**Six-axis desktop robot arm with teach pendant**

**Who needs it and why**
- Schools and colleges that teach robotics on ordinary benches, without a safety cage.
- Students should recognise the layout of a heavy factory robot, and its textbook motion equations should apply.

**Targets**
- Payload: 250 g at the end of the tool shaft, at full reach.
- Reach: 270 mm from the waist axis, tool pointing down.
- Waist swing: at least 240 degrees.
- Speed: at least 50 deg/s at waist, shoulder and elbow, and 150 deg/s at the three wrist axes.
- Repeatability: 0.5 mm under the same load.
- Base at most 180 mm across. Parked height at most 320 mm, for a cupboard shelf.
- Arm and pendant together at most 2 kg, so that a student can carry them.

**Pendant**
- Wireless. Jogs every axis both ways and records positions.
- Its stop key cuts motor power within 0.5 s, whatever the controller's software is doing. Power stays off until someone resets the arm.
- The stop key survives a 100 N slap.

**Must fit**
- Adapter: 12 V, 60 W, with a 5.5 x 2.1 mm plug. USB to the classroom computer.
- Our grippers: 3 mm shaft with a flat, at least 7 mm free.
- Stands free on a bench, and can be fastened to it.

**Use**
- Dry rooms, 10 to 35 °C. Six hours a day, moving half the time.

**Volume and cost**
- 3,000 a year. Parts and assembly at most 320 euros a set.

**Shop and suppliers**
- We assemble and test in house. Regional suppliers offer sheet metal, machining, casting, forging, extrusion, plastic and rubber moulding, printing, springs, tube bending, gears, coating and circuit boards; motion parts come from catalogues.

The designer's answer:

**What the arm has to hold up**

The worst case is the arm stretched out level with 250 g at the tool. I set the upper arm at 108 mm and the forearm at 169 mm, with the forearm line 20 mm above the elbow. The shoulder leans 70 degrees forward, so the load hangs 290 mm from the shoulder axis: 0.25 x 9.81 x 0.29 = 0.71 N m. My mass estimates for the links add about 0.54 N m, which makes 1.25 N m at the shoulder. About the elbow the same sum gives 0.6 N m.

The waist carries no weight in its turning direction. With about 0.04 kg m² to swing, reaching 85 deg/s in 0.1 s takes 0.6 N m.

**Geared steppers instead of hobby servos**

Hobby servos are cheap, but they commonly turn 180 degrees and the waist needs 240. A dead band of 0.3 degrees would also move the tool 1.5 mm at 290 mm. Geared steppers turn freely and hold their steps, though their gears have play too. Encoders and brakes on six axes at 10 euros each would take 120 of the 320 euros, so I leave them out. The arm homes against five Hall switches instead, and axes 1 to 4 have hard stops 3 degrees past their range.

| Axis | Drive | Needed, N m | Rated, N m |
|---|---|---|---|
| Waist | 35 mm hybrid, 19:1 | 0.6 | 0.9 |
| Shoulder | 35 mm hybrid, 50:1 | 1.25 | 3 |
| Elbow | 35 mm can, 64:1 | 0.6 | 0.9 |
| Roll | 25 mm can, 20:1 and 2:1 belt | 0.05 | 0.18 |
| Wrist | 16 mm can, 45:1 and 1.25:1 belt | 0.05 | 0.1 |
| Tool | 15 mm can, 20:1 | light | 0.03 |

Can steppers are enough from the elbow outward, and they save cost and weight where weight counts.

**One-sided arm, and a balancer for the missing brakes**

An upper arm that straddled the shoulder would have to span a gearmotor 66 mm long. I hang the arm on the right of the turret and let the motor stand out to the left.

The shoulder motor can lift the arm unaided, but with the power cut only gear friction holds it. A spring balancer behind the shoulder therefore pulls the arm back toward upright. At 70 degrees forward the spring gives about 31 N on a 24 mm lever, 0.74 N m, which leaves about 0.5 N m for friction. It also shows students a part they will meet on heavy robots.

**Two joints from one set of parts**

Waist and shoulder share the hub, the bearings, the spacer and the snap ring. Two 25 x 32 x 4 bearings sit 8 mm between centres. The waist sees about 1.5 N m of tipping, or 190 N on each bearing. The hub takes the motor's 2 mm key. At the gearbox's 4.5 N m limit that key presses on the aluminium with about 110 MPa, well below its yield.

These seats need metal: at 190 N, and with a motor behind them that gives off 4.3 W or more while it moves, ABS could creep. Milling a pedestal and a shoulder housing from solid would be slow at 3,000 a year, so both are die-cast in A380. Seat and gearhead pilot are then cut in one set-up, which keeps them in line.

The elbow runs in two 15 x 21 x 4 bearings, 6 mm between centres. Swinging the load sideways at 15 rad/s² gives 1.2 N at 189 mm, some 38 N on each from the load alone. That is a light load for seats bored in the ABS housing: under 1 MPa on 21 x 4 mm. Their press fit, beside a motor that gives off 2.8 W, still has to be tested for creep.

**A light arm that does not twist**

The large shapes are ABS mouldings, since the volume pays for the tools. Most outer walls have about 1 degree of draft, and side slides are kept to the pieces that need them. An open channel is weak in twist, so the upper arm's cover has a lip and is bonded on. For a section of roughly 22 x 36 mm with 2 mm walls, closing it raises the torsion constant from about 300 to 34,000 mm⁴. Aluminium clamp plates spread the hub screws' load over the 3 mm plastic web.

**Forearm and wrist**

A roll motor in line with the tube would block the way for the wrist's wires. I put the motor beside the tube and drive by belt, which leaves an 11 mm bore open. The tube is aluminium, 16 mm outside, in bearings 39 mm apart.

The wrist motor lies across the root of a split fork and drives the wrist by a second belt. Its aluminium plate slides to tension that belt. If it reached 8.4 mm behind the motor's axis, it would meet its pocket's wall after about 0.15 mm, so it ends at 8 mm and can use the full 0.4 mm of its slots. Roll, wrist and tool axes meet in one point, as the textbook equations assume.

**Cables**

A slip ring for 26 wires would cost too much. One 8 mm trunk leaves the back of the base, loops to the turret and follows the waist through 270 degrees. It ends in one plug under the tower's cap. From there, sleeved branches pass through the upper arm and over the elbow, and one enters the tube. Every motor has its own keyed plug.

**A stop that needs no controller software**

The stop key switches off the pendant's regulator. After 0.1 s without the radio link, a latch in the base cuts the motor supply until reset is pressed. A flat cell has the same effect. The key's skirt is there to take a slap, but it meets the circuit board 0.02 mm after the switch bottoms. That gap has to be worked out again with the tolerances.

**Assembly and service**

Bearings go onto each hub at the bench, then into their seats with the snap ring or, at the elbow, a screwed retainer. The pedestal goes onto the base shell, the leads are plugged with the floor lowered, and the floor is screwed shut. Turret, upper arm, balancer, elbow, tube and fork follow. The shoulder motor's guard waits until the arm cover's screws are in, since it would stand in the driver's way, and the motor's lead is then plugged through the guard's notch. The screwed covers come off again. The bonded arm cover does not, so a new harness has to be drawn through its windows.

**Check against the brief**

The model still lacks two things that this list calls for before release: the switch that senses the fastening, and the controller limits that go with it.

- Payload: met on torque at every axis. The load's centre may lie only about 20 mm beyond the shaft's end, and 12 mm to its side. The side load on the small tool gearbox is to be tested.
- Free standing: missed under load, met only at rest without one: by my estimate 0.8 N m of tipping, against 0.95 N m from 1.6 kg on feet 61 mm out. With 250 g at full reach the arm tips, so the base must be screwed down through its eight 3.5 mm holes. Before release, a switch must sense that fastening, at a place still to be worked out, and without it the controller must keep to a shorter reach and a more upright shoulder, both still to be worked out and tested, so that 250 g cannot tip the arm even as it brakes, or as it sinks with the power cut.
- Reach: met only with the shaft's end about 50 to 250 mm above the bench; 301 mm at most. Down at the bench, a bare shaft reaches about 220 mm.
- Waist swing: met, 270 degrees.
- Speed: designed for 60 deg/s or more at the large axes and 200 or more at the wrist; to be tested under load.
- Repeatability: to be tested. One full waist step moves the tool 0.53 mm, so this relies on microsteps and on approaching from one side. If play still shows at the waist, it needs a tighter gearhead. I also estimate a 0.6 mm drop from turret flex when the load is picked up.
- Base: met, 160 mm. The cable loop reaches about 145 mm behind the waist axis.
- Parked height: met, about 280 mm.
- Mass: not shown yet. I estimate about 1.8 kg with cables, too near the 2 kg limit until a full set is weighed.
- Factory layout and equations: met, with two parallel arm axes and a wrist whose axes meet.
- Pendant: met, with twelve jog keys, a record key and radio. Its 1 Ah cell lasts six hours only below about 0.16 A, which has to be measured.
- Stop time: to be tested; the link's time-out is 0.1 s. This is no certified emergency stop, and the arm may sink once power is cut. Gear friction alone would have to hold the 0.5 N m that the balancer leaves, and the elbow's 0.6 N m, so two relays on the controller board short the shoulder and elbow windings whenever the motor supply is cut. That slows the fall; how slow it becomes has to be tested.
- 100 N slap: to be tested.
- Use without a cage: open. The waist alone swings the tool at about 0.5 m/s, and the shoulder can press with about 40 N at the elbow, so contact and pinching must be assessed before release.
- Supply: met. Motor heat is 16 W, and shaft power with gear losses about 10 W, against 60 W. The base shell has windows for the adapter's plug and for USB.
- Gripper shaft: met, 3 mm with a flat and 8.6 mm free, or 7.3 mm where a gripper covers the motor's screw heads.
- Room and duty: to be tested. The shoulder motor gives off 5.4 W while moving and, left in the open, would be hot to touch. A slotted ABS guard therefore keeps fingers off it: the slots are under 4 mm wide, and the gap at its mouth is 7 mm. It costs another mould, and the temperatures of motor and guard have to be measured.
- Cost: not costed; quotes must first be set against the 320 euros. Shared hubs, can steppers, moulded shapes and the lack of encoders and brakes serve it.

design.py (build123d, millimetres) builds the pieces and their assembly, and ends with product, the parts list, where each made piece names the folder of its shop programs. Its other words: bodies: what moves as one, the first standing still; joins: how the copies of a body hold; joints: a tree, each at 0 in the pose drawn; flexible: thin and springy; stops: copies that meet at the end of a range; loops: pins that close a linkage; couples: gears, screws, belts and cables; springs: their two ends; cables: drawn only; order: each copy with the way it comes from, and how far; show: about six seconds of the product at work; beside: lies by the product; in_place: wound, tied or threaded where it sits; yearly: how many are made in a year; spec: the ratings, loads, sizes and flows of such a product; drives: what moves each axis; tools: tool points with their payload. Part 1 of 4:

FILE: design.py
import functools
import math
from bisect import bisect
from itertools import accumulate

from build123d import *


# ---------------------------------------------------------------- Skeleton
# Every link has x forward, y to the robot's left and z up at the controller's zero.
SHOULDER_X, SHOULDER_Z = 29.7, 127
UPPER_ARM = 108
TUBE_Z = 20  # forearm line above the elbow axis
FOREARM = 169
POSE = {"waist": 46, "shoulder": 2.5, "elbow": 3, "roll": -3, "wrist": -36, "tool": 0}
RANGES = {"waist": (-110, 160), "shoulder": (-35, 70), "elbow": (-120, 60), "roll": (-180, 145), "wrist": (-200, 30), "tool": (-360, 360)}
OVERRUN = 3  # axes 1 to 4 meet a stop this far past each end of their range
STOPS = {name: (low - OVERRUN, high + OVERRUN) for name, (low, high) in RANGES.items()}

BASE = Rot(0, 0, -90)
TURRET = BASE * Rot(0, 0, POSE["waist"])
ARM = TURRET * Pos(SHOULDER_X, 0, SHOULDER_Z) * Rot(0, POSE["shoulder"], 0)
ELBOW = ARM * Pos(0, 0, UPPER_ARM) * Rot(0, POSE["elbow"], 0)
FORK = ELBOW * Pos(FOREARM, 0, TUBE_Z) * Rot(POSE["roll"], 0, 0)
WRIST = FORK * Rot(0, POSE["wrist"], 0)

DRAFT, CAST_DRAFT = 1, 3  # degrees, on moulded and die-cast walls
PILOT = {1.7: 1.3, 2.2: 1.7, 2.9: 2.3}  # cored holes for thread-forming screws
CLEAR = {1.6: 1.9, 1.7: 2, 2: 2.4, 2.2: 2.6, 2.9: 3.3, 3: 3.4}
HALL = (4, 3, 1.5)  # Hall switch: wide, high, thick
MAGNET_D, MAGNET_H, HALL_GAP = 3, 1, 1.2
GLUE_GAP = 0.15
MOULDED_GRIP, BORED_GRIP = 0.08, 0.1  # a seat in ABS is this much smaller than what it holds; a bored one keeps its grip to 80 C
METAL_GRIP = 0.02  # the same for bearings and pins in aluminium
JOURNAL_GRIP = 0.01  # a turned journal is k5 in its bearing
SEAT_STOCK = 0.3  # a bored seat is moulded or cast this much smaller a side, with draft
SPIGOT_PLAY = 0.2


# ---------------------------------------------------------------- Sketch and feature helpers
# An axis "x", "y" or "z" names the pull. Sketch points (u, v) are the other two coordinates in order; h runs along the axis.
def spot(axis, u, v, h):
    return Vector({"x": (h, u, v), "y": (u, h, v), "z": (u, v, h)}[axis])


def polar(radius, angle, about=(0, 0)):
    return about[0] + radius * math.cos(math.radians(angle)), about[1] + radius * math.sin(math.radians(angle))


def lean(depth, draft=DRAFT):
    """How far a drafted wall moves over that depth."""
    return abs(depth) * math.tan(math.radians(draft))


def wrapped(*circles):
    """An outline drawn anticlockwise round circles (u, v, r); a negative r is a hollow."""
    return lambda inset=0: [(u, v, r - inset) for u, v, r in circles]


def cornered(*points):
    """An outline through corners (u, v) or (u, v, radius)."""
    area = sum(a[0] * b[1] - a[1] * b[0] for a, b in zip(points, points[1:] + points[:1]))
    points = points if area > 0 else points[::-1]

    def circles(inset=0):
        found = []
        for before, corner, after in zip(points[-1:] + points[:-1], points, points[1:] + points[:1]):
            a, b = (Vector(*corner[:2]) - Vector(*before[:2])).normalized(), (Vector(*after[:2]) - Vector(*corner[:2])).normalized()
            turn = math.copysign(1, a.cross(b).Z)
            r = turn * max(corner[2] - turn * inset, 0.2) if len(corner) > 2 else 0
            centre = Vector(*corner[:2]) + Vector(-a.Y - b.Y, a.X + b.X) * ((inset + r) / (1 + a.dot(b)))
            found.append((centre.X, centre.Y, r))
        return found

    return circles


def oblong(u0, u1, v0, v1, *radius):
    return cornered((u0, v0, *radius), (u1, v0, *radius), (u1, v1, *radius), (u0, v1, *radius))


def trace(axis, outline, h, inset=0):
    """The outline at height h: for each line or arc its points, its edge and its centre."""
    circles, ways, found = outline(inset), [], []
    for (u0, v0, r0), (u1, v1, r1) in zip(circles, circles[1:] + circles[:1]):
        ways.append(math.atan2(v1 - v0, u1 - u0) - math.asin((r1 - r0) / math.hypot(u1 - u0, v1 - v0)))
    on = lambda c, way: spot(axis, c[0] + c[2] * math.sin(way), c[1] - c[2] * math.cos(way), h)
    for circle, following, come, go in zip(circles, circles[1:] + circles[:1], ways[-1:] + ways[:-1], ways):
        if circle[2]:
            middle = come + (go - come) % math.copysign(math.tau, circle[2]) / 2
            points = on(circle, come), on(circle, middle), on(circle, go)
            found.append((points, Edge.make_three_point_arc(*points), spot(axis, *circle[:2], 0)))
        points = on(circle, go), on(following, go)
        found.append((points, Edge.make_line(*points), None))
    return found


def sketch(axis, outline, h=0, inset=0):
    return Face(Wire([edge for _, edge, _ in trace(axis, outline, h, inset)]))


def tiers(axis, outline, *levels):
    """The outline extruded through levels (h, inset): drafted walls, facets and crowns."""
    rings = [trace(axis, outline, *level) for level in levels]
    faces = [sketch(axis, outline, *levels[0]), sketch(axis, outline, *levels[-1])]
    for low, high in zip(rings, rings[1:]):
        for (a, edge_a, centre_a), (b, edge_b, centre_b) in zip(low, high):
            if centre_a is None:
                faces.append(Face(Wire.make_polygon([*a, *b[::-1]])))
            elif (centre_a - centre_b).length < 1e-6:
                first, second = (p - centre_a for p in a[:2])
                up = spot(axis, 0, 0, 1)
                half = (first - up * first.dot(up)).get_signed_angle(second - up * second.dot(up), up)
                faces.append(Face.revolve(Edge.make_line(a[0], b[0]), 2 * abs(half), Axis(centre_a, up * math.copysign(1, half))))
            else:
                faces.append(Face.make_surface_from_curves(edge_a, edge_b))
    return Solid(Shell(faces))


def slab(axis, outline, h0, h1, draft=0, inset=0):
    """The outline extruded from h0 to h1; a positive draft narrows it toward h1."""
    if not draft:
        return Solid.extrude(sketch(axis, outline, h0, inset), spot(axis, 0, 0, h1 - h0))
    return tiers(axis, outline, (h0, inset), (h1, inset + lean(h1 - h0, draft)))


def block(x0, x1, y0, y1, z0, z1):
    return slab("z", oblong(x0, x1, y0, y1), z0, z1)


def turned(axis, at, *profile):
    """A profile of corners (r, h) or (r, h, radius), revolved about the axis through at."""
    plane = Plane(origin=spot(axis, *at, 0), x_dir=spot(axis, 0, -1, 0), z_dir=spot(axis, 0, 0, 1))
    return Solid.revolve(plane * sketch("y", cornered(*profile)), 360, Axis(plane.origin, plane.z_dir))


def rod(axis, at, d, h0, h1, draft=0):
    """A round boss or hole, d across at h0; a positive draft narrows it toward h1."""
    return turned(axis, at, (0, h0), (d / 2, h0), (d / 2 - lean(h1 - h0, draft), h1), (0, h1))


def hexagon(at, across, z0, z1, draft=0):
    return slab("z", cornered(*[polar(across / math.sqrt(3), a, at) for a in range(0, 360, 60)]), z0, z1, draft)


def pilot(axis, at, screw, mouth, floor):
    """The cored hole for a thread-forming screw."""
    return rod(axis, at, PILOT[screw] + 0.05, mouth, floor, 0.6)


def seat_wall(r, mouth, floor):
    """Profile of a moulded bearing seat: a land without draft at the floor, and a lead-in from the mouth."""
    return (r + 0.25, mouth), (r - MOULDED_GRIP / 2, floor - math.copysign(2.8, floor - mouth)), (r - MOULDED_GRIP / 2, floor)


def cut(*tools):
    add(list(tools), mode=Mode.SUBTRACT)


def keep(tool):
    add(tool, mode=Mode.INTERSECT)


def facing(origin, z, x):
    """A place whose z and x point as given."""
    return Location(Plane(origin=origin, z_dir=z, x_dir=x))


def on(axis, at, h, side):
    """A place on a face across the axis, with its z pointing to that side."""
    return facing(spot(axis, *at, h), spot(axis, 0, 0, side), spot(axis, 1, 0, 0))


def loft_section(x, y0, y1, z0, z1, n, mid, slope, side):
    """The outline across X at x: y0 to y1 wide at height mid, z0 to z1 high. n: 2 an ellipse, 3 full, 6 nearly square; (above, below) if they differ. Both halves lean in from mid by slope, the draft."""
    y, half, edges = (y0 + y1) / 2, (y1 - y0) / 2, []
    for high, power in zip((z1 - mid, z0 - mid), n if isinstance(n, tuple) else (n, n)):
        if abs(high) < 1e-6:
            edges.append(Edge.make_line((x, y1, mid), (x, y0, mid)))
            continue
        lean = min(slope * abs(high), 0.6 * half)
        turns = [k * math.pi / 400 for k in range(401)]
        rise = [abs(math.sin(t)) ** (2 / power) if 0 < k < 400 else 0 for k, t in enumerate(turns)]
        fine = [Vector(x, y + (half - lean * r) * math.copysign(abs(math.cos(t)) ** (2 / power), math.cos(t)), mid + high * r) for t, r in zip(turns, rise)]
        run = [0, *accumulate((b - a).length for a, b in zip(fine, fine[1:]))]
        spots = [(bisect(run, s := run[-1] * k / 12) - 1, s) for k in range(1, 12)]
        points = [fine[0], *(fine[i] + (fine[i + 1] - fine[i]) * ((s - run[i]) / (run[i + 1] - run[i])) for i, s in spots), fine[-1]]
        ways = [Vector(0, -lean, way * high).normalized() * (run[-1] / 12) for way in (1, -1)]
        edges.append(Edge.make_spline(points, ways, parameters=list(range(13)), scale=False))
    return Wire([edges[side < 0], Edge.make_line((x, y0, mid), (x, y1, mid))] if side else edges)


def loft_end(s, depth, how):
    """Rows that close the end s over depth: a "dome", a barrel about "y" or "z" (which narrows at its tip, for draft), or "flat" with an edge of that radius."""
    x, y0, y1, z0, z1, n, mid = s
    y, out = (y0 + y1) / 2, []
    for f in (0.12, 0.2, 0.3, 0.4, 0.5, 0.6, 0.7, 0.8, 0.87, 0.93, 0.97, 0.99, 1):
        fy, fz = {"dome": (f, f), "y": (1, f), "z": (f, 1 - (1 - f) ** 4 * 1.3), "flat": (1, 1)}[how]
        edge = abs(depth) * (1 - f) * (how == "flat")
        out.append((x + depth * (1 - math.sqrt(1 - f * f)), y + (y0 - y) * fy + edge, y + (y1 - y) * fy - edge, mid + (z0 - mid) * fz + edge, mid + (z1 - mid) * fz - edge, n, mid))
    return out


def loft_steps(rows):
    """Rows at even steps, on curves that pass through the given ones and never overshoot them: a loft through uneven sections bulges."""
    flat = [(*r[:5], *(r[5] if isinstance(r[5], tuple) else (r[5], r[5])), r[6]) for r in rows]
    steps = [math.hypot(b[0] - a[0], max(abs(v - u) for u, v in zip(a[1:5], b[1:5]))) for a, b in zip(flat, flat[1:])]
    rates = [[(v - u) / h for u, v in zip(a, b)] for a, b, h in zip(flat, flat[1:], steps)]
    slopes = [rates[0], *([2 * p * q / (p + q) if p * q > 0 else 0 for p, q in zip(a, b)] for a, b in zip(rates, rates[1:])), rates[-1]]
    out, count = [], min(max(round(sum(steps) / 15), 20), 40)
    for i in range(count):
        s, k = i * sum(steps) / (count - 1), 0
        while k < len(steps) - 1 and s > steps[k]:
            s, k = s - steps[k], k + 1
        t, h = s / steps[k], steps[k]
        r = [(1 + 2 * t) * (1 - t) ** 2 * a + t * (1 - t) ** 2 * h * p + t * t * (3 - 2 * t) * b + t * t * (t - 1) * h * q for a, b, p, q in zip(flat[k], flat[k + 1], slopes[k], slopes[k + 1])]
        out.append((*r[:5], (r[5], r[6]), r[7]))
    return out


def loft_rows(rows, wall, start, end, past):
    rows = [(*r[:5], r[5] if len(r) > 5 else 2.5, r[6] if len(r) > 6 else (r[3] + r[4]) / 2) for r in rows]
    if wall:
        slope = lambda k, i: (rows[min(k + 1, len(rows) - 1)][i] - rows[max(k - 1, 0)][i]) / (rows[min(k + 1, len(rows) - 1)][0] - rows[max(k - 1, 0)][0])
        rows = [(r[0], *(r[i] + wall * math.hypot(1, slope(k, i)) * (1 if i % 2 else -1) for i in range(1, 5)), *r[5:]) for k, r in enumerate(rows)]
    for way, how in ((1, start), (-1, end)):
        first, rest = (rows[0], rows[1:]) if way > 0 else (rows[-1], rows[-2::-1])
        first = (first[0] + way * (wall if how else -past * bool(wall)), *first[1:])
        rows = ((loft_end(first, way * max(how[0] - wall, 1), how[1]) if how else [first]) + rest)[::way]
    return loft_steps(rows)


def lofted(rows, wall=0.0, start=None, end=None, side=0, past=1.0, draft=1.5, at=Plane.XY):
    """A smooth solid along X through rows (x, y0, y1, z0, z1, n, mid); n and mid may be left off; mid = z0 (a flat bottom) is for solid bodies with square or dome ends only.
    start, end: (depth, "dome", "y", "z" or "flat") closes that end inside the first or last x, round or with an edge radius, and the next row lies further in than depth; None cuts it square and leaves it open.
    With wall: the room inside, which runs past an open end. side: 1 or -1 gives only what lies above or below mid; a room then reaches 1 past it, so that a half shell is the one less the other. at: where X, Y and Z lie."""
    rows = [(*r[:6], r[6] - side * bool(wall)) for r in loft_rows(rows, wall, start, end, past)]
    near = [(rows[max(k - 1, 0)], rows[min(k + 1, len(rows) - 1)]) for k in range(len(rows))]
    steep = [min(math.hypot(1, max(abs(b[1] - a[1]), abs(b[2] - a[2])) / (b[0] - a[0])), 4) for a, b in near]
    return Solid.make_loft([at * loft_section(*r, math.tan(math.radians(draft)) * s, side) for r, s in zip(rows, steep)])


# ---------------------------------------------------------------- Bearing stack of axes 1 and 2, measured from the gearhead's face
# Both bearings are pressed on the hub at the bench, until the spacer between their outer rings has taken up their play.
# A sleeve that passes the flange then pushes snap ring and outer rings into the seat; a puller on the hub's screws draws them out.
GEAR_D, GEAR_PILOT, GEAR_PCD, GEAR_SHAFT = 32, 20, 26, 6
GEAR_SCREWS = [polar(GEAR_PCD / 2, a) for a in range(45, 360, 90)]
SHAFT_KEY, KEY_TOP, KEYWAY = 2, 3.8, 4  # DIN 6885 A, 2 x 2: its width; its top and the floor of the hub's keyway, from the axis
WEB = 3
MAIN_BEARING = (25, 32, 4)
SEAT_0, MAIN_SPACER = 5, (29, 31.8, 4)  # bore, outside, height
SEAT_D, PILOT_BORE, LEDGE_R, HEAD_ROOM = MAIN_BEARING[1] - METAL_GRIP, GEAR_PILOT + 0.01, 14.6, 5.9
SEAT_1 = SEAT_0 + 2 * MAIN_BEARING[2] + MAIN_SPACER[2]
SNAP_RING, RING_GROOVE = (28.4, 33, 1.5), 1.6  # flat snap ring SB 32, and the width of its groove
BOSS_D, SEAT_MOUTH = 38, 19.8
HUB_FACE, HUB_FLANGE_H, HUB_D, HUB_PCD, HUB_THREAD = 25, 6, 29, 20, 8
SPIGOT_D, SPIGOT_H = 10, 2
HUB_ANGLES = (80, 180, 280)  # uneven, so that a link fits one way only
DOWEL_D, DOWEL_L, DOWEL_PROUD, HUB_DOWELS = 3, 8, 2.8, (40, 220)
DOWEL_SLOT, SLOT_GRIP = 0.2, 0.04  # room along the slot, to each side, and its grip across
STOP_PIN_L, STOP_PIN_R, STOP_PIN_ANGLE = 10, 18.5, 130  # a dowel that stands out of the hub's flange
WASHER = (7, 0.5)  # ISO 7089 for M3


def stop_lug(angles, r0, r1, z0, z1, draft):
    """A lug between the two angles at which a stop pin meets it."""
    apex = polar(DOWEL_D / 2 / math.sin(math.radians(angles[1] - angles[0]) / 2), sum(angles) / 2)
    slope = lean(z1 - z0, draft)
    return slab("z", cornered(apex, *[polar(40, a, apex) for a in angles]), z0, z1, draft) & turned("z", (0, 0), (r0, z0), (r1, z0), (r1 - slope, z1), (r0 + slope, z1))


def bearing_boss(place, *lugs):
    """What the pedestal and the shoulder housing share. Seat, groove, pilot and the gearhead's face are cut in one set-up."""
    seat, groove = SEAT_D / 2, SNAP_RING[1] / 2
    add(place * rod("z", (0, 0), BOSS_D, WEB - 1, SEAT_MOUTH, CAST_DRAFT / 2))
    add([place * stop_lug(angles, seat + 0.5, STOP_PIN_R, SEAT_MOUTH, HUB_FACE - 1.2, CAST_DRAFT / 2) for angles in lugs])
    cut(place * turned("z", (0, 0), (0, WEB + 0.2), (LEDGE_R - 0.15, WEB + 0.2), (LEDGE_R, SEAT_0), (seat, SEAT_0), (seat, SEAT_1), (groove, SEAT_1), (groove, SEAT_1 + RING_GROOVE),
                       (seat, SEAT_1 + RING_GROOVE), (seat, SEAT_MOUTH - 0.4), (seat + 0.4, SEAT_MOUTH), (0, SEAT_MOUTH)))
    cut(place * turned("z", (0, 0), (0, -1), (groove, -1), (groove, 0), (PILOT_BORE / 2, 0), (PILOT_BORE / 2, SEAT_0), (0, SEAT_0)))
    cut(*[place * rod("z", p, d, z, SEAT_0 + 1) for p in GEAR_SCREWS for d, z in ((CLEAR[3], -1), (HEAD_ROOM, WEB))])


def hub_body(bearing, z0, z1, flange_d, flange_h, face):
    """Journal, shoulder, flange and spigot of a hub, with its bore and keyway."""
    journal, shoulder, bore, end = (bearing[0] + JOURNAL_GRIP) / 2, bearing[0] / 2 + 0.9, GEAR_SHAFT / 2, face + SPIGOT_H
    add(turned("z", (0, 0), (bore, z0 + 0.4), (bore + 0.4, z0), (journal - 0.4, z0), (journal, z0 + 0.4), (journal, z1), (shoulder, z1), (shoulder, face - flange_h), (flange_d / 2, face - flange_h),
               (flange_d / 2, face - 0.3), (flange_d / 2 - 0.3, face), (SPIGOT_D / 2, face), (SPIGOT_D / 2, end - 0.4), (SPIGOT_D / 2 - 0.4, end), (bore, end)))
    cut(block(0, KEYWAY, -SHAFT_KEY / 2, SHAFT_KEY / 2, z0, end))


def pin_hole(place, depth):
    """A reamed hole for a dowel, down from that place."""
    r = (DOWEL_D - METAL_GRIP) / 2
    return place * turned("z", (0, 0), (0, -depth - 0.9), (r, -depth), (r, 1), (0, 1))


def dowel_slot(first, second):
    """A link's hole for the second dowel of a hub: a slot toward the first, which takes up the moulding's shrinkage."""
    way = (Vector(*second) - Vector(*first)).normalized() * DOWEL_SLOT
    return wrapped(*[(second[0] + s * way.X, second[1] + s * way.Y, (DOWEL_D - SLOT_GRIP) / 2) for s in (1, -1)])


def radial(angle, r, z):
    """A place on a hub's rim, with its z pointing outward."""
    return Rot(0, 0, angle) * on("x", (0, z), r, 1)


def make_main_hub():
    middle = HUB_FACE - HUB_FLANGE_H / 2
    with BuildPart() as hub:
        hub_body(MAIN_BEARING, SEAT_0, SEAT_1, HUB_D, HUB_FLANGE_H, HUB_FACE)
        for a in HUB_ANGLES:  # M3, in a hole drilled through
            cut(rod("z", polar(HUB_PCD / 2, a), 2.5, 0, 30), rod("z", polar(HUB_PCD / 2, a), 3, HUB_FACE - HUB_THREAD, 30))
        cut(rod("x", (0, middle), 4, 0, 20))  # M4 set screw on the key
        cut(*[pin_hole(Pos(*polar(HUB_PCD / 2, a), HUB_FACE), DOWEL_L - DOWEL_PROUD + 0.6) for a in HUB_DOWELS])
        cut(pin_hole(radial(STOP_PIN_ANGLE, HUB_D / 2, middle), HUB_D / 2 + STOP_PIN_L - STOP_PIN_R + 0.6))
    return hub.part


def spacer(bore, outside, height):
    with BuildPart() as part:
        add(turned("z", (0, 0), (bore / 2, 0), (outside / 2, 0), (outside / 2, height), (bore / 2, height)))
    return part.part


def make_bearing_spacer():
    return spacer(*MAIN_SPACER)


# ---------------------------------------------------------------- Base
FLANGE_R, FLANGE_Z, FLANGE_UNDER, RIM_Z = 80, 7.5, 4.5, 0.5
DRUM_R0, DRUM_R1, BASE_H, BASE_WALL = 65, 60.5, 47.5, 2.4
TABLE_HOLES = [polar(73, a + s) for a in range(0, 360, 90) for s in (-15, 15)]
GUSSET_W, GUSSET_Z, GUSSET_R = 24.4, 16.7, 78.3
CORNERS = range(45, 360, 90)
PLATE_SCREW_R = 68.5
VENT_D, VENT_PITCH, VENT_ROW, VENT_Z = 1.9, 3.05, 3.35, 26.3
VENT_GRID = [(VENT_PITCH * (k - (19 + row % 2) / 2), VENT_Z + VENT_ROW * (row - 2)) for row in range(5) for k in range(20 + row % 2)]
VENTS, VENT_END = [(side, p) for side in (1, -1) for p in VENT_GRID if side > 0 or abs(p[0]) > 10], 48  # front and rear
GROMMET_D = 12
SIDE_SLOTS = [3.6 * k for k in range(-4, 5)]
BUTTONS, BUTTON_D = [(47.5, -13), (47.5, 13)], 12
PEDESTAL_SCREWS = [(sx * 28, sy * 28) for sx in (1, -1) for sy in (1, -1)]
NUT, NUT_Z = (5.5, 2.4), 43.4  # M3 nuts, trapped under the pedestal
FEET = [polar(70.5, a) for a in range(0, 360, 60)]
PEDESTAL_Z0, PEDESTAL_Z1, DECK_Z = 46, 48.5, 61.5
PEDESTAL_FOOT = cornered(*[tuple(Vector(x, y).rotate(Axis.Z, a))[:2] + (r,) for a in range(0, 360, 90) for x, y, r in ((39, -22.5, 2), (34, -12, 14), (34, 12, 14), (39, 22.5, 2))])
PLATE_T, PLATE_R = 1.5, 76
PLATE_Z = FLANGE_UNDER - PLATE_T
STANDOFF_H, STANDOFF_SHANK = 6, 4.2
BOARD_T, BOARD_R, BOARD_WINDOW = 1.6, 59.5, 39
BOARD_Z = PLATE_Z + STANDOFF_H
BOARD_TOP = BOARD_Z + BOARD_T
BOARD_SCREWS = [(37, -39), (-38, -38), (-38, 38), (38, 38)]
PORTS = {"supply": (20, 6.5, 13, 14), "usb": (3.5, 5.8, 12.6, 11.6), "expansion": (-17.5, 4.8, 21, 9.6)}  # middle (along and above the board), width, height
HOME_SOCKET, *TRUNK_SOCKETS = [(x, y) for x in (-24.3, -31.3) for y in (0, 12, -12)]  # for the trunk's sensors and its five motors
MOTOR_SOCKET, SENSOR_SOCKET, BUTTON_SOCKETS, SOCKET_H = (25, 14), (0, 24), [(45, -30), (45, 30)], 8
RELAY, RELAYS = (10, 6, 5.6), [(-18, 42), (-5, 42)]  # they short the windings of axes 2 and 3 when the motor supply is cut


def base_room():
    top = BASE_H - BASE_WALL
    return turned("z", (0, 0), (0, RIM_Z), (FLANGE_R - BASE_WALL, RIM_Z), (FLANGE_R - BASE_WALL - 0.1, FLANGE_UNDER), (DRUM_R0 - BASE_WALL + 0.3, FLANGE_UNDER), (DRUM_R1 - BASE_WALL + 0.3, top), (0, top))


def closed_base_shell():
    """The shell before its vents."""
    with BuildPart() as shell:
        add(turned("z", (0, 0), (0, RIM_Z), (FLANGE_R, RIM_Z), (FLANGE_R - 0.3, FLANGE_Z, 0.8), (DRUM_R0, FLANGE_Z), (DRUM_R1, BASE_H, 1.2), (0, BASE_H)))
        ramp = slab("y", cornered((61, 6), (GUSSET_R, 6), (GUSSET_R, FLANGE_Z + 0.1), (63.6, GUSSET_Z), (61, GUSSET_Z)), -20, 20)
        gusset = ramp & slab("z", oblong(60, GUSSET_R, -GUSSET_W / 2, GUSSET_W / 2), 6, 18, 2)
        add([Rot(0, 0, a) * gusset for a in CORNERS])
        cut(base_room())
        pockets = [Pos(0, 0, -2.6) * ramp & slab("z", oblong(64.6, 74.5, s * 2.6, s * 10), 4, 16, 1) for s in (1, -1)]
        cut(*[Rot(0, 0, a) * p for a in CORNERS for p in pockets], *[pilot("z", polar(PLATE_SCREW_R, a), 2.9, 4, 11.6) for a in CORNERS])
        add([rod("z", p, 6.6, FLANGE_UNDER + 0.5, RIM_Z, 2) for p in TABLE_HOLES])
        cut(*[rod("z", p, 3.5, 0, 9) for p in TABLE_HOLES])
        # Sunk seat for the pedestal, nut bosses and the motor's opening
        add(slab("z", PEDESTAL_FOOT, BASE_H - 1, PEDESTAL_Z0 - BASE_WALL, 10, -1.6))
        add([rod("z", p, 9.6, PEDESTAL_Z0 - 1, NUT_Z - 2.8, DRAFT) for p in PEDESTAL_SCREWS])
        cut(slab("z", PEDESTAL_FOOT, PEDESTAL_Z0, BASE_H + 1, -3, -0.4), slab("z", oblong(-23, 23, -24, 24, 8), 35, 50))
        cut(*[hexagon(p, NUT[0] - 0.06, NUT_Z, 38, -DRAFT) for p in PEDESTAL_SCREWS], *[rod("z", p, CLEAR[3], 40, 50) for p in PEDESTAL_SCREWS], *[rod("z", p, BUTTON_D + 0.2, 40, 50) for p in BUTTONS])
        # The trunk's hole at the rear; slots and ports on the right
        cut(rod("x", (0, VENT_Z), GROMMET_D, -55, -70))
        for x, z in ((-57, VENT_Z + 4.8), (-59.6, VENT_Z + 9)):  # two ribs hold the head of the trunk's tie against twisting
            add([slab("z", oblong(x, -53.5, s * 2.5, s * 4.1), BASE_H - 1, z, 0.6) for s in (1, -1)])
        cut(*[slab("y", oblong(x - 0.8, x + 0.8, 26, 42, 0.7), -54, -70) for x in SIDE_SLOTS])
        cut(*[slab("y", oblong(x - w / 2, x + w / 2, BOARD_TOP + z - h / 2, BOARD_TOP + z + h / 2, 1), -52, -70, -0.6) for x, z, w, h in PORTS.values()])
    return shell.part


def make_base_shell():
    with BuildPart() as shell:
        add(closed_base_shell())
        cut(*[rod("x", p, VENT_D, side * DRUM_R0, side * VENT_END, 0.6) for side, p in VENTS])
    return shell.part


def make_bottom_plate():
    with BuildPart() as plate:
        with BuildSketch():
            Circle(PLATE_R)
            with Locations(*TABLE_HOLES):
                Circle(4.5, mode=Mode.SUBTRACT)
            with PolarLocations(PLATE_SCREW_R, 4, CORNERS[0]):
                Circle(CLEAR[3] / 2, mode=Mode.SUBTRACT)
            with Locations(*BOARD_SCREWS):
                Circle(STANDOFF_SHANK / 2, mode=Mode.SUBTRACT)
        extrude(amount=PLATE_T)
    return plate.part


def make_controller_board():
    with BuildPart() as board:
        with BuildSketch():
            Circle(BOARD_R)
            RectangleRounded(BOARD_WINDOW, BOARD_WINDOW, 4, mode=Mode.SUBTRACT)
            with Locations(*BOARD_SCREWS):
                Circle(1.6, mode=Mode.SUBTRACT)
        extrude(amount=BOARD_T)
    return board.part


WAIST_FACE = DECK_Z - WEB
PEDESTAL_BODY = cornered(*[tuple(Vector(x, y).rotate(Axis.Z, a))[:2] + (r,) for a in range(0, 360, 90) for x, y, r in ((31.8, -14.8, 3), (31.8, 14.8, 3), (21.8, 21.8, 9))])
PEDESTAL_TAPER, PEDESTAL_WALL, DECK_EDGE_Z = 17, 2.2, 60
WAIST_HALL_R, POST_Z = 27.3, 63
POST = (0, 29.6)
LEAD_SLOT = oblong(-2.2, 2.2, 28.6, 31.2, 0.8)  # the home sensor is fed up through it


def pedestal_room():
    ceiling = WAIST_FACE - SEAT_STOCK
    return slab("z", PEDESTAL_BODY, PEDESTAL_Z0, ceiling, PEDESTAL_TAPER, PEDESTAL_WALL - 0.7) + slab("z", wrapped((*POST, 3.4), (0, 24, 3.4)), PEDESTAL_Z0, ceiling, CAST_DRAFT)


def make_pedestal():
    with BuildPart() as pedestal:
        add(slab("z", PEDESTAL_FOOT, PEDESTAL_Z0, PEDESTAL_Z1, CAST_DRAFT))
        add(tiers("z", PEDESTAL_BODY, (PEDESTAL_Z1, 0), (DECK_EDGE_Z, lean(DECK_EDGE_Z - PEDESTAL_Z1, PEDESTAL_TAPER)), (DECK_Z, 7)))
        # The sensor's post, and a pad that runs from the boss to each side
        add(rod("z", POST, 9.6, PEDESTAL_Z1, POST_Z, CAST_DRAFT / 2))
        add(slab("z", oblong(-3.3, 3.3, -26.8, 28, 0.8), DECK_EDGE_Z - 1, POST_Z, CAST_DRAFT))
        cut(pedestal_room(), *[rod("z", p, CLEAR[3], PEDESTAL_Z0, 50, -CAST_DRAFT) for p in PEDESTAL_SCREWS])
        bearing_boss(Pos(0, 0, WAIST_FACE), (STOP_PIN_ANGLE + STOPS["waist"][1], STOP_PIN_ANGLE + STOPS["waist"][0] + 360))
        cut(slab("z", oblong(-2.1, 2.1, WAIST_HALL_R - 1.6, WAIST_HALL_R + 2.4), POST_Z - HALL[2], POST_Z + 1, -CAST_DRAFT), slab("z", LEAD_SLOT, 58, POST_Z + 1, -CAST_DRAFT))
    return pedestal.part


# ---------------------------------------------------------------- Turret
SHOULDER = (SHOULDER_X, SHOULDER_Z)
NECK_R, NECK_Z, RING_R, RING_Z0, RING_Z1, DOME_R, DOME_Z = 22, 65, 24.8, 78.5, 82.5, 21, 95
TURRET_WALL = 2.2
TURRET_SEAT = WAIST_FACE + HUB_FACE
WAIST_SCREWS = [polar(HUB_PCD / 2, a) for a in HUB_ANGLES]
WAIST_DOWELS = [polar(HUB_PCD / 2, a) for a in HUB_DOWELS]
DOME_RIBS = (-10, 20, 40, 80, 130, 180, 220, 280, 320)
SHOULDER_FACE = 8.5  # y of the gearhead's face
BAND_Y0, BAND_Y1, BARREL_D, BARREL_Y = 2, 17, 37, 32
BACK_Y = BAND_Y1 - TURRET_WALL
CRADLE_Y, CRADLE_TOP, CRESCENT_T, CRESCENT_SUNK = -10, 126, 2, 1
EGG_CENTRE = (22.8, 113.5)
EGG = wrapped((*EGG_CENTRE, 31), (*SHOULDER, 22.6), (11, 86, 3.8))
CRADLE_ZONE = cornered((23.6, 70), (60, 70), (60, CRADLE_TOP), (44, CRADLE_TOP), (40, 107, 8), (34, 96, 6), (19.8, 94), (19.8, 90), (23.6, 85))
CRESCENT_ANGLES = (-69, -20.5)
CRESCENT_SCREWS = [polar(25.8, a, EGG_CENTRE) for a in CRESCENT_ANGLES]
CABLE_WINDOW = cornered((19, 96.4, 2), (31, 95, 4), (31, 103, 4), (19, 106, 3))
HAUNCH = cornered((5, 82), (DOME_R + 0.6, 82), (DOME_R - 1.9, DOME_Z - 0.9, 5), (5, DOME_Z + 0.7))  # joins the dome to the shoulder's back wall
HAUNCH_CORE = cornered((11, 84.4), (19.6, 84.4, 0.8), (18.4, DOME_Z - 2.6, 2.5), (11, DOME_Z - 2.2))
HOUSING_SCREWS = [(13.8, 110), (13.8, 100), (25.7, 89.6), (40, 99.5)]
HOUSING_RIBS = [((13.8, 113), (13.8, 94)), ((13.8, 110), (8.4, 110)), ((13.8, 100), (8.4, 100)), ((19, 89.6), (31, 89.6)), ((25.7, 89.6), (25.7, 84.4)), ((32, 90), (40, 99.5)), ((40, 99.5), (45.4, 95.1))]
HOUSING_BACK, BOSS_TIP_D, BOSS_TIP_Y = SHOULDER_FACE + SEAT_STOCK, 5.5, SHOULDER_FACE - 1
HOUSING_PLATE = wrapped((*SHOULDER, BOSS_D / 2 + 0.15), (*HOUSING_SCREWS[0], 4), (*HOUSING_SCREWS[1], 4), (14.6, 89.6, -5.9), (*HOUSING_SCREWS[2], 3.9), (33, 89.2, -3.2), (*HOUSING_SCREWS[3], 4))
HOUSING_WINDOW = cornered((20, 97.6, 3.4), (31, 96, 3.4), (31, 105, 3.4), (20, 106, 3.4))
SHELF = cornered((-38, -36.5, 3), (-16, -36.5, 3), (-9, -20), (-14, 3), (-38, 3))
SHELF_Z, SHELF_UNDER = 86.5, 81.5
TOWER, TOWER_Z = cornered((-47, 0.5, 5), (-21, 0.5, 5), (-21, 33, 5), (-47, 33, 10)), 116.5  # the box that the harness branches in
TOWER_CAP_T, TOWER_CAP_SUNK, TOWER_VENT = 2.5, 1.3, (-34, 16.7)
TOWER_SCREWS = [(-24.8, 4.3), (-42.6, 25)]
TOWER_FLOOR = RING_Z0 + 2.5
TRUNK_X, TRUNK_Z, TRUNK_D = -34, 104, 8
BRANCH_Y, BRANCH_H = 22, 29  # where the trunk ends in its plug
BRANCH_SOCKET, BRANCH_PLUG = oblong(-3.5, 3.5, -12, -4), oblong(-2.5, 2.5, -4.5, 0)
FRONT_TAB = oblong(21, 36.5, 81, 89, 1)
WAIST_HOME = RANGES["waist"][0]  # every home switch stays on from before the end of the range up to the stop
WAIST_MAGNET, WAIST_MAGNET_Z = polar(26, 90 - WAIST_HOME), POST_Z + HALL_GAP
MAGNET_LUG = wrapped((*polar(29, 158), 5), (*WAIST_MAGNET, 2.8), (*polar(21.3, 196), 0.8), (*polar(21.3, 152), 0.8))
LUG_CORE = wrapped((*polar(28.6, 158), 3.4), (*WAIST_MAGNET, 1.2), (*polar(24.3, 160), 1))
SHOULDER_HALL = (21.4, 135)  # radius and angle about axis 2
BALANCER_Y, TRUNNION = -22, (-55, 116.5)
YOKE_SCREWS, YOKE_BOSS_Z = [(-27, BALANCER_Y + s * 6) for s in (-1, 1)], RING_Z0
# Beams under the shelf take the balancer's pull from the yoke's bosses to the ring and to the magnet's lug
SHELF_BEAMS, BEAM_W = [(YOKE_SCREWS[0], (-16, -17)), (YOKE_SCREWS[1], (-20, -12)), (YOKE_SCREWS[0], (-27, -10))], 2
SHOULDER_CLOCK, SHOULDER_HUB_CLOCK = 45, 90  # the motor stands on its corner, the hub's key points up the arm
SHOULDER_MOTOR = on("y", SHOULDER, SHOULDER_FACE, -1) * Rot(0, 0, SHOULDER_CLOCK)
# The guard slips over the shoulder motor and its socket, onto three bosses beside the barrel
GUARD_Y0, GUARD_Y1, GUARD_R, GUARD_WALL, GUARD_EAR, GUARD_ANGLES = 32.5, 78.5, 26.8, 1.6, 2, (60, 180, 300)
GUARD_SCREWS = [polar(29.6, a, SHOULDER) for a in GUARD_ANGLES]


def neck_room():
    inner = NECK_R - TURRET_WALL
    return turned("z", (0, 0), (0, NECK_Z - 1), (inner, NECK_Z - 1), (inner - 0.3, TURRET_SEAT), (DOME_R - TURRET_WALL, TURRET_SEAT + 2), (DOME_R - TURRET_WALL - 2, DOME_Z - 3.2, 3), (0, DOME_Z - 1.7))


def shelf_room():
    """Coring under the shelf, between the ribs that carry the balancer's pull."""
    room = slab("z", SHELF, RING_Z0 - 1, SHELF_Z - TURRET_WALL, 2, TURRET_WALL) - rod("z", (0, 0), 2 * RING_R - 2, 70, 90, -2) - block(-50, 0, -0.5, 10, 70, 90)
    return room.cut(*[block(-50, 0, y - 0.8, y + 0.8, 70, 90) for y in (-28, -22, -16, -10)])


def shoulder_room():
    return slab("y", EGG, CRADLE_Y - 1, BACK_Y, 0.6, TURRET_WALL - 0.2)


def make_turret():
    with BuildPart() as turret:
        # Shoulder: the egg-shaped band, its cradle and the barrel round the gearhead
        add(tiers("y", EGG, (CRADLE_Y, 0.2), (BAND_Y0, 0), (BAND_Y1 - 1, 0.25), (BAND_Y1, 1.2)))
        finger = Pos(SHOULDER_X, 0, SHOULDER_Z) * Rot(0, -SHOULDER_HALL[1], 0) * slab("y", oblong(15, 25, -2.2, 2.2), CRADLE_Y + HALL[2], BAND_Y0 + 1, -DRAFT)  # for the home sensor
        cut(shoulder_room(), slab("y", cornered((0, 70), (22, 70), (22, 110), (40, CRADLE_TOP + 0.3), (60, CRADLE_TOP + 0.3), (60, 160), (0, 160)), BAND_Y0, CRADLE_Y - 1, -DRAFT) - finger)
        add(turned("y", SHOULDER, (0, BACK_Y + 0.5), (BARREL_D / 2, BACK_Y + 0.5), (BARREL_D / 2 - 0.3, BARREL_Y, 0.6), (0, BARREL_Y)))
        add([slab("y", wrapped((*p, 2.7), (*polar(18, a, SHOULDER), 1.2)), BAND_Y1 - 1.5, GUARD_Y0, DRAFT) for p, a in zip(GUARD_SCREWS, GUARD_ANGLES)])
        add(slab("y", oblong(SHOULDER_X + BOSS_D / 2 + 0.3, 52, CRADLE_TOP - 1.8, CRADLE_TOP), BAND_Y1 - 2, CRADLE_Y, 0.6))
        add([slab("y", wrapped((*p, 1.8), (*polar(28.9, a, EGG_CENTRE), 1.2)), CRADLE_Y, BAND_Y1 - 2, -0.6) for p, a in zip(CRESCENT_SCREWS, CRESCENT_ANGLES)])
        # Haunch, ribs and four bosses carry the shoulder housing
        add(slab("y", HAUNCH, 0, BACK_Y + 0.5, -0.6) & slab("y", EGG, 0, BAND_Y1, inset=1))
        add([rod("y", p, BOSS_TIP_D, BOSS_TIP_Y, BACK_Y + 0.8, -CAST_DRAFT) for p in HOUSING_SCREWS])
        for a, b in HOUSING_RIBS:
            add(slab("y", wrapped((*a, 0.8), (*b, 0.8)), HOUSING_BACK + 0.3, BACK_Y + 0.3, -DRAFT))
        cut(slab("y", CABLE_WINDOW, BACK_Y, BAND_Y1 + 1, -DRAFT), slab("y", HAUNCH_CORE, BAND_Y1 + 1, 4, DRAFT), *[pilot("y", p, 2.9, BOSS_TIP_Y, BAND_Y1 - 1.4) for p in HOUSING_SCREWS])
        # Neck, ring, dome, front tab, shelf and tower
        add(turned("z", (0, 0), (0, NECK_Z), (NECK_R - 0.25, NECK_Z, 0.6), (NECK_R, RING_Z0), (RING_R, RING_Z0), (RING_R - 0.1, RING_Z1), (DOME_R, RING_Z1 + 1), (DOME_R - 2.2, DOME_Z - 1.2, 5), (0, DOME_Z + 0.8)))
        add(tiers("y", FRONT_TAB, (-8.5, 0.2), (BAND_Y0, 0), (4, 0.05)) - shoulder_room())
        add(slab("z", SHELF, SHELF_UNDER, SHELF_Z, 2))
        add(slab("z", TOWER, RING_Z0, TOWER_Z, DRAFT))
        cut(*shelf_room().solids())
        add([slab("z", wrapped((*a, BEAM_W / 2), (*b, BEAM_W / 2)), RING_Z0, SHELF_Z - 1, -0.6) for a, b in SHELF_BEAMS])
        add(slab("z", MAGNET_LUG, SHELF_Z - 1, WAIST_MAGNET_Z, DRAFT) - block(-23, 0, 0, 20, RING_Z0 + 1, 90))
        cut(neck_room(), slab("z", LUG_CORE, WAIST_MAGNET_Z, SHELF_Z - TURRET_WALL, 0.6) - slab("z", oblong(-40, 0, -0.3, 20), 90, RING_Z0, DRAFT))
        cut(slab("z", TOWER, TOWER_Z + 1, TOWER_FLOOR, 0.6, 2.4))
        cut(slab("y", cornered((TRUNK_X - 5, 125), (TRUNK_X - 4.4, TRUNK_Z - 4.4, 4), (TRUNK_X + 4.4, TRUNK_Z - 4.4, 4), (TRUNK_X + 5, 125)), 28, 36))
        cut(slab("x", cornered((11, 125), (12, 95.5, 3), (27, 95.5, 3), (28, 125)), -26, -19))
        # Two bosses for the tower's cap, and a nest for the branch connector
        add([rod("z", p, 3.8, TOWER_Z, TOWER_FLOOR - 1, -0.6) for p in TOWER_SCREWS])
        nest = Pos(TRUNK_X, BRANCH_Y, TOWER_FLOOR)
        add(nest * slab("z", BRANCH_SOCKET, -1, 6, DRAFT, -1.6))
        cut(*[nest * slab("z", outline, 0, 7, -0.6, -0.1) for outline in (BRANCH_SOCKET, BRANCH_PLUG)], *[pilot("z", p, 1.7, TOWER_Z, TOWER_Z - 6) for p in TOWER_SCREWS])
        # Three screw wells, two dowel bosses and a socket stand on the waist hub; ribs tie them to the dome
        add([rod("z", p, d, TURRET_SEAT, DOME_Z - 1.6, -DRAFT) for spots, d in ((WAIST_SCREWS, 10.6), (WAIST_DOWELS, 7.2), ([(0, 0)], 13.4)) for p in spots])
        rib = slab("z", oblong(6, 20, -0.7, 0.7), TURRET_SEAT, DOME_Z, -0.6) & turned("z", (0, 0), (0, TURRET_SEAT), (DOME_R - 1, TURRET_SEAT), (DOME_R - 3, DOME_Z - 2.2, 4), (0, DOME_Z - 0.3))
        add([Rot(0, 0, a) * rib for a in DOME_RIBS])
        cut(*[rod("z", p, WASHER[0] + 0.3, TURRET_SEAT + WEB, DOME_Z + 2, -DRAFT) for p in WAIST_SCREWS], *[rod("z", p, CLEAR[3], TURRET_SEAT, TURRET_SEAT + WEB) for p in WAIST_SCREWS])
        for p, d, depth in ((0, 0), SPIGOT_D + SPIGOT_PLAY, SPIGOT_H + 0.5), (WAIST_DOWELS[0], DOWEL_D, DOWEL_PROUD):
            cut(turned("z", p, (0, TURRET_SEAT), (d / 2, TURRET_SEAT), (d / 2, TURRET_SEAT + depth), (d / 2 - 0.3, DOME_Z - 2.8), (0, DOME_Z - 2.8)))
        cut(tiers("z", dowel_slot(*WAIST_DOWELS), (TURRET_SEAT, 0), (TURRET_SEAT + DOWEL_PROUD, 0), (DOME_Z - 2.8, 0.3)))
        add([rod("z", p, 6, SHELF_Z - 1, YOKE_BOSS_Z, DRAFT) for p in YOKE_SCREWS])
        cut(*[pilot("z", p, 2.9, SHELF_Z, 75) for p in YOKE_SCREWS])
        cut(rod("z", WAIST_MAGNET, MAGNET_D + GLUE_GAP, 60, WAIST_MAGNET_Z + MAGNET_H))
        cut(rod("y", SHOULDER, GEAR_D + 0.6, BACK_Y, BARREL_Y + 1, -0.6), *[pilot("y", p, 1.7, CRADLE_Y, CRADLE_Y + 6.2) for p in CRESCENT_SCREWS], *[pilot("y", p, 2.2, GUARD_Y0, GUARD_Y0 - 6.5) for p in GUARD_SCREWS])
    return turret.part


def make_shoulder_housing():
    pin = STOP_PIN_ANGLE + SHOULDER_HUB_CLOCK - SHOULDER_CLOCK
    back, ahead = (pin - end for end in STOPS["shoulder"])
    front, r = SHOULDER_FACE - WEB, (BOSS_TIP_D - MOULDED_GRIP) / 2
    with BuildPart() as housing:
        add(slab("y", HOUSING_PLATE, HOUSING_BACK, front, CAST_DRAFT / 2))
        bearing_boss(SHOULDER_MOTOR, (ahead - 50, ahead), (back, back + 50))
        cut(tiers("y", HOUSING_WINDOW, (HOUSING_BACK, 0), (front + 1.6, -0.15), (front + 0.6, -0.45), (front, -1)))  # flared where the cables flex
        for p in HOUSING_SCREWS:  # the screws draw the tip of each boss into a tapered socket, which grips it
            cut(turned("y", p, (0, BOSS_TIP_Y), (r, BOSS_TIP_Y), (r + lean(1, CAST_DRAFT), BOSS_TIP_Y + 1), (r + 0.3, HOUSING_BACK), (0, HOUSING_BACK)))
            cut(rod("y", p, CLEAR[2.9], BOSS_TIP_Y, front, -CAST_DRAFT))
    return housing.part


def make_turret_cover():
    with BuildPart() as cover:
        add(tiers("y", EGG, (CRADLE_Y, 0.2), (CRADLE_Y - CRESCENT_T + 0.6, 0.25), (CRADLE_Y - CRESCENT_T, 0.8)))
        keep(slab("y", CRADLE_ZONE, -20, 0))
        cut(rod("y", SHOULDER, BOSS_D, -20, 0), *[rod("y", p, d, -20, y) for p in CRESCENT_SCREWS for d, y in ((CLEAR[1.7], 0), (3.5, CRADLE_Y - CRESCENT_T + CRESCENT_SUNK))])
    return cover.part


def make_motor_guard():  # its slots, and the notch for the motor's plug, run out at the end, so that the mould needs no slides
    with BuildPart() as guard:
        add(turned("y", SHOULDER, (0, GUARD_Y0), (GUARD_R, GUARD_Y0), (GUARD_R - lean(GUARD_Y1 - GUARD_Y0), GUARD_Y1, 2), (0, GUARD_Y1)))
        add([slab("y", wrapped((*p, 2.8), (*polar(24, a, SHOULDER), 4)), GUARD_Y0, GUARD_Y0 + GUARD_EAR, DRAFT) for p, a in zip(GUARD_SCREWS, GUARD_ANGLES)])
        cut(rod("y", SHOULDER, 2 * (GUARD_R - GUARD_WALL), GUARD_Y0, GUARD_Y1 - GUARD_WALL, DRAFT), *[rod("y", p, CLEAR[2.2], GUARD_Y0, GUARD_Y0 + GUARD_EAR) for p in GUARD_SCREWS])
        slot = slab("y", oblong(14, 30, -1.5, 1.5), GUARD_Y0 + 12.5, GUARD_Y1 + 1, -0.6)
        notch = slab("y", oblong(22, 30, -5, 5), 67.8, GUARD_Y1 + 1, -0.6)
        cut(*[Pos(SHOULDER_X, 0, SHOULDER_Z) * Rot(0, a, 0) * (notch if a == 135 else slot) for a in range(15, 360, 30)])
    return guard.part


def make_tower_cap():
    top, rim = TOWER_Z + TOWER_CAP_T, lean(TOWER_Z - RING_Z0)
    with BuildPart() as cap:
        add(tiers("z", TOWER, (TOWER_Z, rim), (top - 0.6, rim + 0.05), (top, rim + 0.6)))
        add(rod("z", (TRUNK_X, BRANCH_Y - 7), 3.6, TOWER_Z, TOWER_FLOOR + BRANCH_H + 0.2, DRAFT))  # keeps the branch connector in its nest
        slot = slab("z", oblong(5.4, 10, -0.5, 0.5), TOWER_Z, top, -DRAFT)
        cut(*[Pos(*TOWER_VENT) * Rot(0, 0, k * 360 / 16) * slot for k in range(16) if k != 6])
        cut(*[rod("z", p, d, z, top) for p in TOWER_SCREWS for d, z in ((CLEAR[1.7], TOWER_Z), (3.5, top - TOWER_CAP_SUNK))])
    return cap.part


# ---------------------------------------------------------------- Balancer: x runs from the trunnions to the pin in the upper arm
LUG = (-23.5, -7)  # pin on the upper arm
CAN_R, CAN_X0, CAN_X1, NOSE_X, CAN_WALL = 13.6, -3.5, 37, 45.5, 1.8
TRUNNION_Y, BUSH_L, BUSH_D = 15, 4, 6
ROD_D, ROD_THREAD, EYE_W, EYE_R, EYE_L, PIN_D = 9, 7.5, 5, 4.2, 7.5, 3
PISTON_T, PISTON_D, PISTON_X = 2, 20, 8
SPRING = {"wire": 1.2, "outer": 16, "active_coils": 5, "free_length": 38}  # 1.3 N/mm: 12 N upright, 33 N leaning forward
SPRING_SEAT = CAN_X1 - 0.5
LUG_IN_TURRET = (Pos(SHOULDER_X, 0, SHOULDER_Z) * Rot(0, POSE["shoulder"], 0) * Pos(LUG[0], BALANCER_Y, LUG[1])).position
ROD_REACH = math.hypot(LUG_IN_TURRET.X - TRUNNION[0], LUG_IN_TURRET.Z - TRUNNION[1])
BALANCER = TURRET * facing((TRUNNION[0], BALANCER_Y, TRUNNION[1]), (TRUNNION[1] - LUG_IN_TURRET.Z, 0, LUG_IN_TURRET.X - TRUNNION[0]), (LUG_IN_TURRET.X - TRUNNION[0], 0, LUG_IN_TURRET.Z - TRUNNION[1]))
YOKE_REAR = ((-36, SHELF_Z), (-42.5, 93), (-56, 101.5, 24), (-62, 114, 8), (-60.5, 122.6, 4))
YOKE_EDGE = ((-49.5, 123.2, 4), (-47.5, 109, 14), (-35, 101.5, 14), (-21.5, 99), (-20, SHELF_Z))
YOKE_SIDE = cornered(*YOKE_REAR, *YOKE_EDGE)
YOKE_T, EYE_BOSS_D = 4.4, 11
YOKE_FRONT = cornered(*[(s * y, *rest) for s in (1, -1) for y, *rest in ((11, SHELF_Z - 1), (19, 99, 10), (19, 126), (14.9, 126), (14.9, 101.4, 9), (9.3, SHELF_Z + YOKE_T + 0.1))[::s]])


def make_balancer_yoke():
    with BuildPart() as yoke:
        add(Pos(0, BALANCER_Y, 0) * slab("x", YOKE_FRONT, -15, -66, 0.6))
        keep(slab("y", YOKE_SIDE, -45, 0))
        add([rod("y", TRUNNION, EYE_BOSS_D, BALANCER_Y + s * 18.2, BALANCER_Y + s * 19.4, 30) for s in (1, -1)])
        cut(rod("y", TRUNNION, BUSH_D + 0.2, -45, 0), *[rod("z", p, CLEAR[2.9], 80, 91) for p in YOKE_SCREWS])
    return yoke.part


def barrel_room():
    return turned("x", (0, 0), (0, CAN_X0 - 1), (CAN_R - CAN_WALL, CAN_X0 - 1), (CAN_R - CAN_WALL - 0.45, SPRING_SEAT), (0, SPRING_SEAT))


def make_balancer_barrel():
    with BuildPart() as barrel:
        add(turned("x", (0, 0), (0, CAN_X0), (CAN_R, CAN_X0), (CAN_R - 0.45, CAN_X1 + 0.6, 0.8), (6.8, CAN_X1 + 3.2), (6.6, NOSE_X, 0.5), (0, NOSE_X)))
        rib = slab("y", cornered((CAN_X1, 6), (NOSE_X - 2.5, 6), (NOSE_X - 2.5, 6.8), (CAN_X1 + 0.7, 12.4), (CAN_X1, 12.4)), -0.6, 0.6)
        add([Rot(a, 0, 0) * rib for a in range(0, 360, 45)])
        add([slab("y", oblong(CAN_X0 + 0.2, 4.5, -4.5, 4.5, 2), s * 11, s * TRUNNION_Y, 2) for s in (1, -1)])
        cut(barrel_room())
        add(rod("x", (0, 0), SPRING["outer"] - 2 * SPRING["wire"] - 0.3, SPRING_SEAT, SPRING_SEAT - 4, DRAFT))  # spigot for the spring
        cut(rod("x", (0, 0), ROD_D + 0.2, 30, NOSE_X + 1, -0.6), rod("y", (0, 0), CLEAR[2.9], -20, 20))
        cut(slab("y", cornered((11, -2), (30, -2), (30, 0.4), (13.5, 0.4)), -20, -5))  # sight slot
    return barrel.part

def make_balancer_cap():
    plug = CAN_R - CAN_WALL - 0.15
    with BuildPart() as cap:
        add(turned("x", (0, 0), (0, CAN_X0 - 2.2), (16, CAN_X0 - 2.2, 0.8), (16.2, CAN_X0), (plug, CAN_X0), (plug - 0.15, 3), (plug - 1.6, 3), (plug - 1.75, CAN_X0), (0, CAN_X0)))
        add([slab("x", oblong(s * 4, s * 10.4, -3.1, 3.1), CAN_X0, 3, DRAFT) for s in (1, -1)])
        keep(block(-10, 10, 0.3 - TRUNNION_Y, TRUNNION_Y - 0.3, -20, 20))  # flats pass the yoke's ears
        cut(rod("y", (0, 0), PILOT[2.9], -20, 20))
    return cap.part


def make_balancer_rod():  # along z, from the piston
    reach = ROD_REACH - PISTON_X
    end, r = reach + EYE_R, ROD_D / 2
    with BuildPart() as pull_rod:
        add(turned("z", (0, 0), (0, 0), (r - 0.5, 0), (r, 0.5), (r, end - 2), (r - 2, end), (0, end)))
        cut(*[block(-6, 6, s * EYE_W / 2, s * 6, reach - EYE_L, end + 1) for s in (1, -1)], rod("y", (0, reach), PIN_D, -6, 6))
        cut(turned("z", (0, 0), (0, 0), (1.5, 0), (1.5, ROD_THREAD), (1.25, ROD_THREAD), (1.25, ROD_THREAD + 2), (0, ROD_THREAD + 2.75)))  # M3
    return pull_rod.part


def make_balancer_piston():
    with BuildPart() as piston:
        add(rod("z", (0, 0), PISTON_D, 0, PISTON_T))
        cut(rod("z", (0, 0), CLEAR[3], 0, PISTON_T))
    return piston.part


def make_balancer_spring():
    with BuildPart() as spring:
        add(rod("z", (0, 0), SPRING["outer"], 0, SPRING_SEAT - PISTON_X))
        cut(rod("z", (0, 0), SPRING["outer"] - 2 * SPRING["wire"], 0, SPRING_SEAT - PISTON_X))
    return spring.part


# ---------------------------------------------------------------- Upper arm
ARM_OUTLINE = wrapped((-1, 0, 14.8), (2, -2, 16.5), (-28, 29, 55.5), (74, 97, -60), (-1.7, 107, 15.6), (3.5, 88, 28.5), (-50, 29, -41.5))
ARM_IN, ARM_TOP_IN, ARM_SEAM, ARM_OUT, ARM_STEP_Z, ARM_WALL = SHOULDER_FACE - HUB_FACE, -25, -33, -40.5, 88, 2.2
ARM_SLOPES = ((-26.5, -20), (-41.5, 23, 60), (-41.5, 88, 60), (-28, 124.5))  # seen from the front: (y, z)
ARM_FRONT = cornered((ARM_IN, -20), *ARM_SLOPES, (ARM_TOP_IN, 124.5), (ARM_TOP_IN, ARM_STEP_Z + 0.2), (-20.5, ARM_STEP_Z), (ARM_IN, 28))
ARM_FLOOR = cornered((ARM_IN - WEB, -25), (-50, -25), (-50, 130), (ARM_TOP_IN - WEB, 130), (ARM_TOP_IN - WEB, ARM_STEP_Z - 2.2), (-22.7, ARM_STEP_Z - 2.4), (ARM_IN - 2.3, 28), (ARM_IN - WEB, 18))
ARM_WINDOWS = [wrapped((-4.5, 104.5, 12.5), (-2, 108.5, 11.5)), wrapped((3.5, -2, 14), (-2.5, 4.5, 11))]
ARM_COVER_Z = (3, 108.5)
ARM_SCREWS = [(19, 20), (-14, 79)]
LIP_Z, LIP_H, LIP_INSET = (32, 90), 2, 3.5  # the cover is bonded along seam and lip, which closes the arm's section against twisting
SHOULDER_SCREWS, SHOULDER_DOWELS = ([polar(HUB_PCD / 2, a + SHOULDER_HUB_CLOCK) for a in angles] for angles in (HUB_ANGLES, HUB_DOWELS))
ELBOW_HUB_D, ELBOW_PCD, ELBOW_FLANGE_H, ELBOW_CLOCK = 26, 19, 5.5, 30
ELBOW_HUB_DOWELS, ELBOW_PINS, ELBOW_PIN_R = (220, 320), (40, 150), 16  # one stop pin for each end of the range
ELBOW_SCREWS, ELBOW_DOWELS = ([polar(ELBOW_PCD / 2, a + ELBOW_CLOCK, (0, UPPER_ARM)) for a in angles] for angles in (HUB_ANGLES, ELBOW_HUB_DOWELS))
CLAMP_R, CLAMP_T = 17.5, 2
LUG_R, LUG_T = 4.3, 2.8
LUG_GAP = (BALANCER_Y - EYE_W / 2 - 0.1, BALANCER_Y + EYE_W / 2 + 0.1)
CLEVIS = wrapped((*LUG, LUG_R), (-10, -3.5, 6))
ELBOW_HALL, ELBOW_HALL_Y = (23, -60), -17  # radius and angle about axis 3
SHOULDER_HOME, ELBOW_HOME = RANGES["shoulder"][0], RANGES["elbow"][1]
ARM_MAGNETS = [(polar(SHOULDER_HALL[0], SHOULDER_HALL[1] + SHOULDER_HOME), CRADLE_Y - HALL_GAP), (polar(ELBOW_HALL[0], ELBOW_HALL[1] - ELBOW_HOME, (0, UPPER_ARM)), ELBOW_HALL_Y - HALL[2] - HALL_GAP)]


def arm_room():
    return slab("y", ARM_OUTLINE, ARM_SEAM, ARM_IN, DRAFT, ARM_WALL) & slab("x", ARM_FLOOR, -40, 40)


def clevis_slot():
    return slab("x", oblong(*LUG_GAP, -14, 6), -8, -30, -0.6)


def harness_notch():
    return slab("y", cornered((-3, -3), (-17, -19), (-1, -24)), ARM_IN - WEB - 1, ARM_SEAM - 1, -3.5)


def make_upper_arm():
    with BuildPart() as arm:
        add(slab("y", ARM_OUTLINE, ARM_SEAM, ARM_IN, DRAFT))
        keep(slab("x", ARM_FRONT, -40, 40))
        add(slab("y", CLEVIS, LUG_GAP[0] - LUG_T, LUG_GAP[1] + LUG_T - 0.4, 0.6) - clevis_slot())
        add([rod("y", p, 5.4, y - 6.5, y, DRAFT) for p, y in ARM_MAGNETS])
        cut(arm_room(), harness_notch())
        for p in ARM_SCREWS:
            add(rod("y", p, 7.6, ARM_SEAM - 0.8, ARM_IN, -DRAFT) & slab("x", ARM_FLOOR, -40, 40, inset=-1))
            cut(rod("y", p, 4.7, ARM_SEAM + 1.7, ARM_IN + 1, -0.6), rod("y", p, CLEAR[2.2], -40, -20), rod("y", p, 4.8, ARM_SEAM, -40))
        cut(*[rod("y", p, CLEAR[3], -30, -10) for p in SHOULDER_SCREWS + ELBOW_SCREWS], *[rod("y", (0, z), SPIGOT_D + SPIGOT_PLAY, -30, -10) for z in (0, UPPER_ARM)])
        for dowels in SHOULDER_DOWELS, ELBOW_DOWELS:
            cut(rod("y", dowels[0], DOWEL_D, -30, -10), slab("y", dowel_slot(*dowels), -30, -10))
        cut(rod("y", LUG, PIN_D + 0.2, -30, -10), *[rod("y", p, MAGNET_D + GLUE_GAP, y - MAGNET_H, y + 1) for p, y in ARM_MAGNETS])
    return arm.part
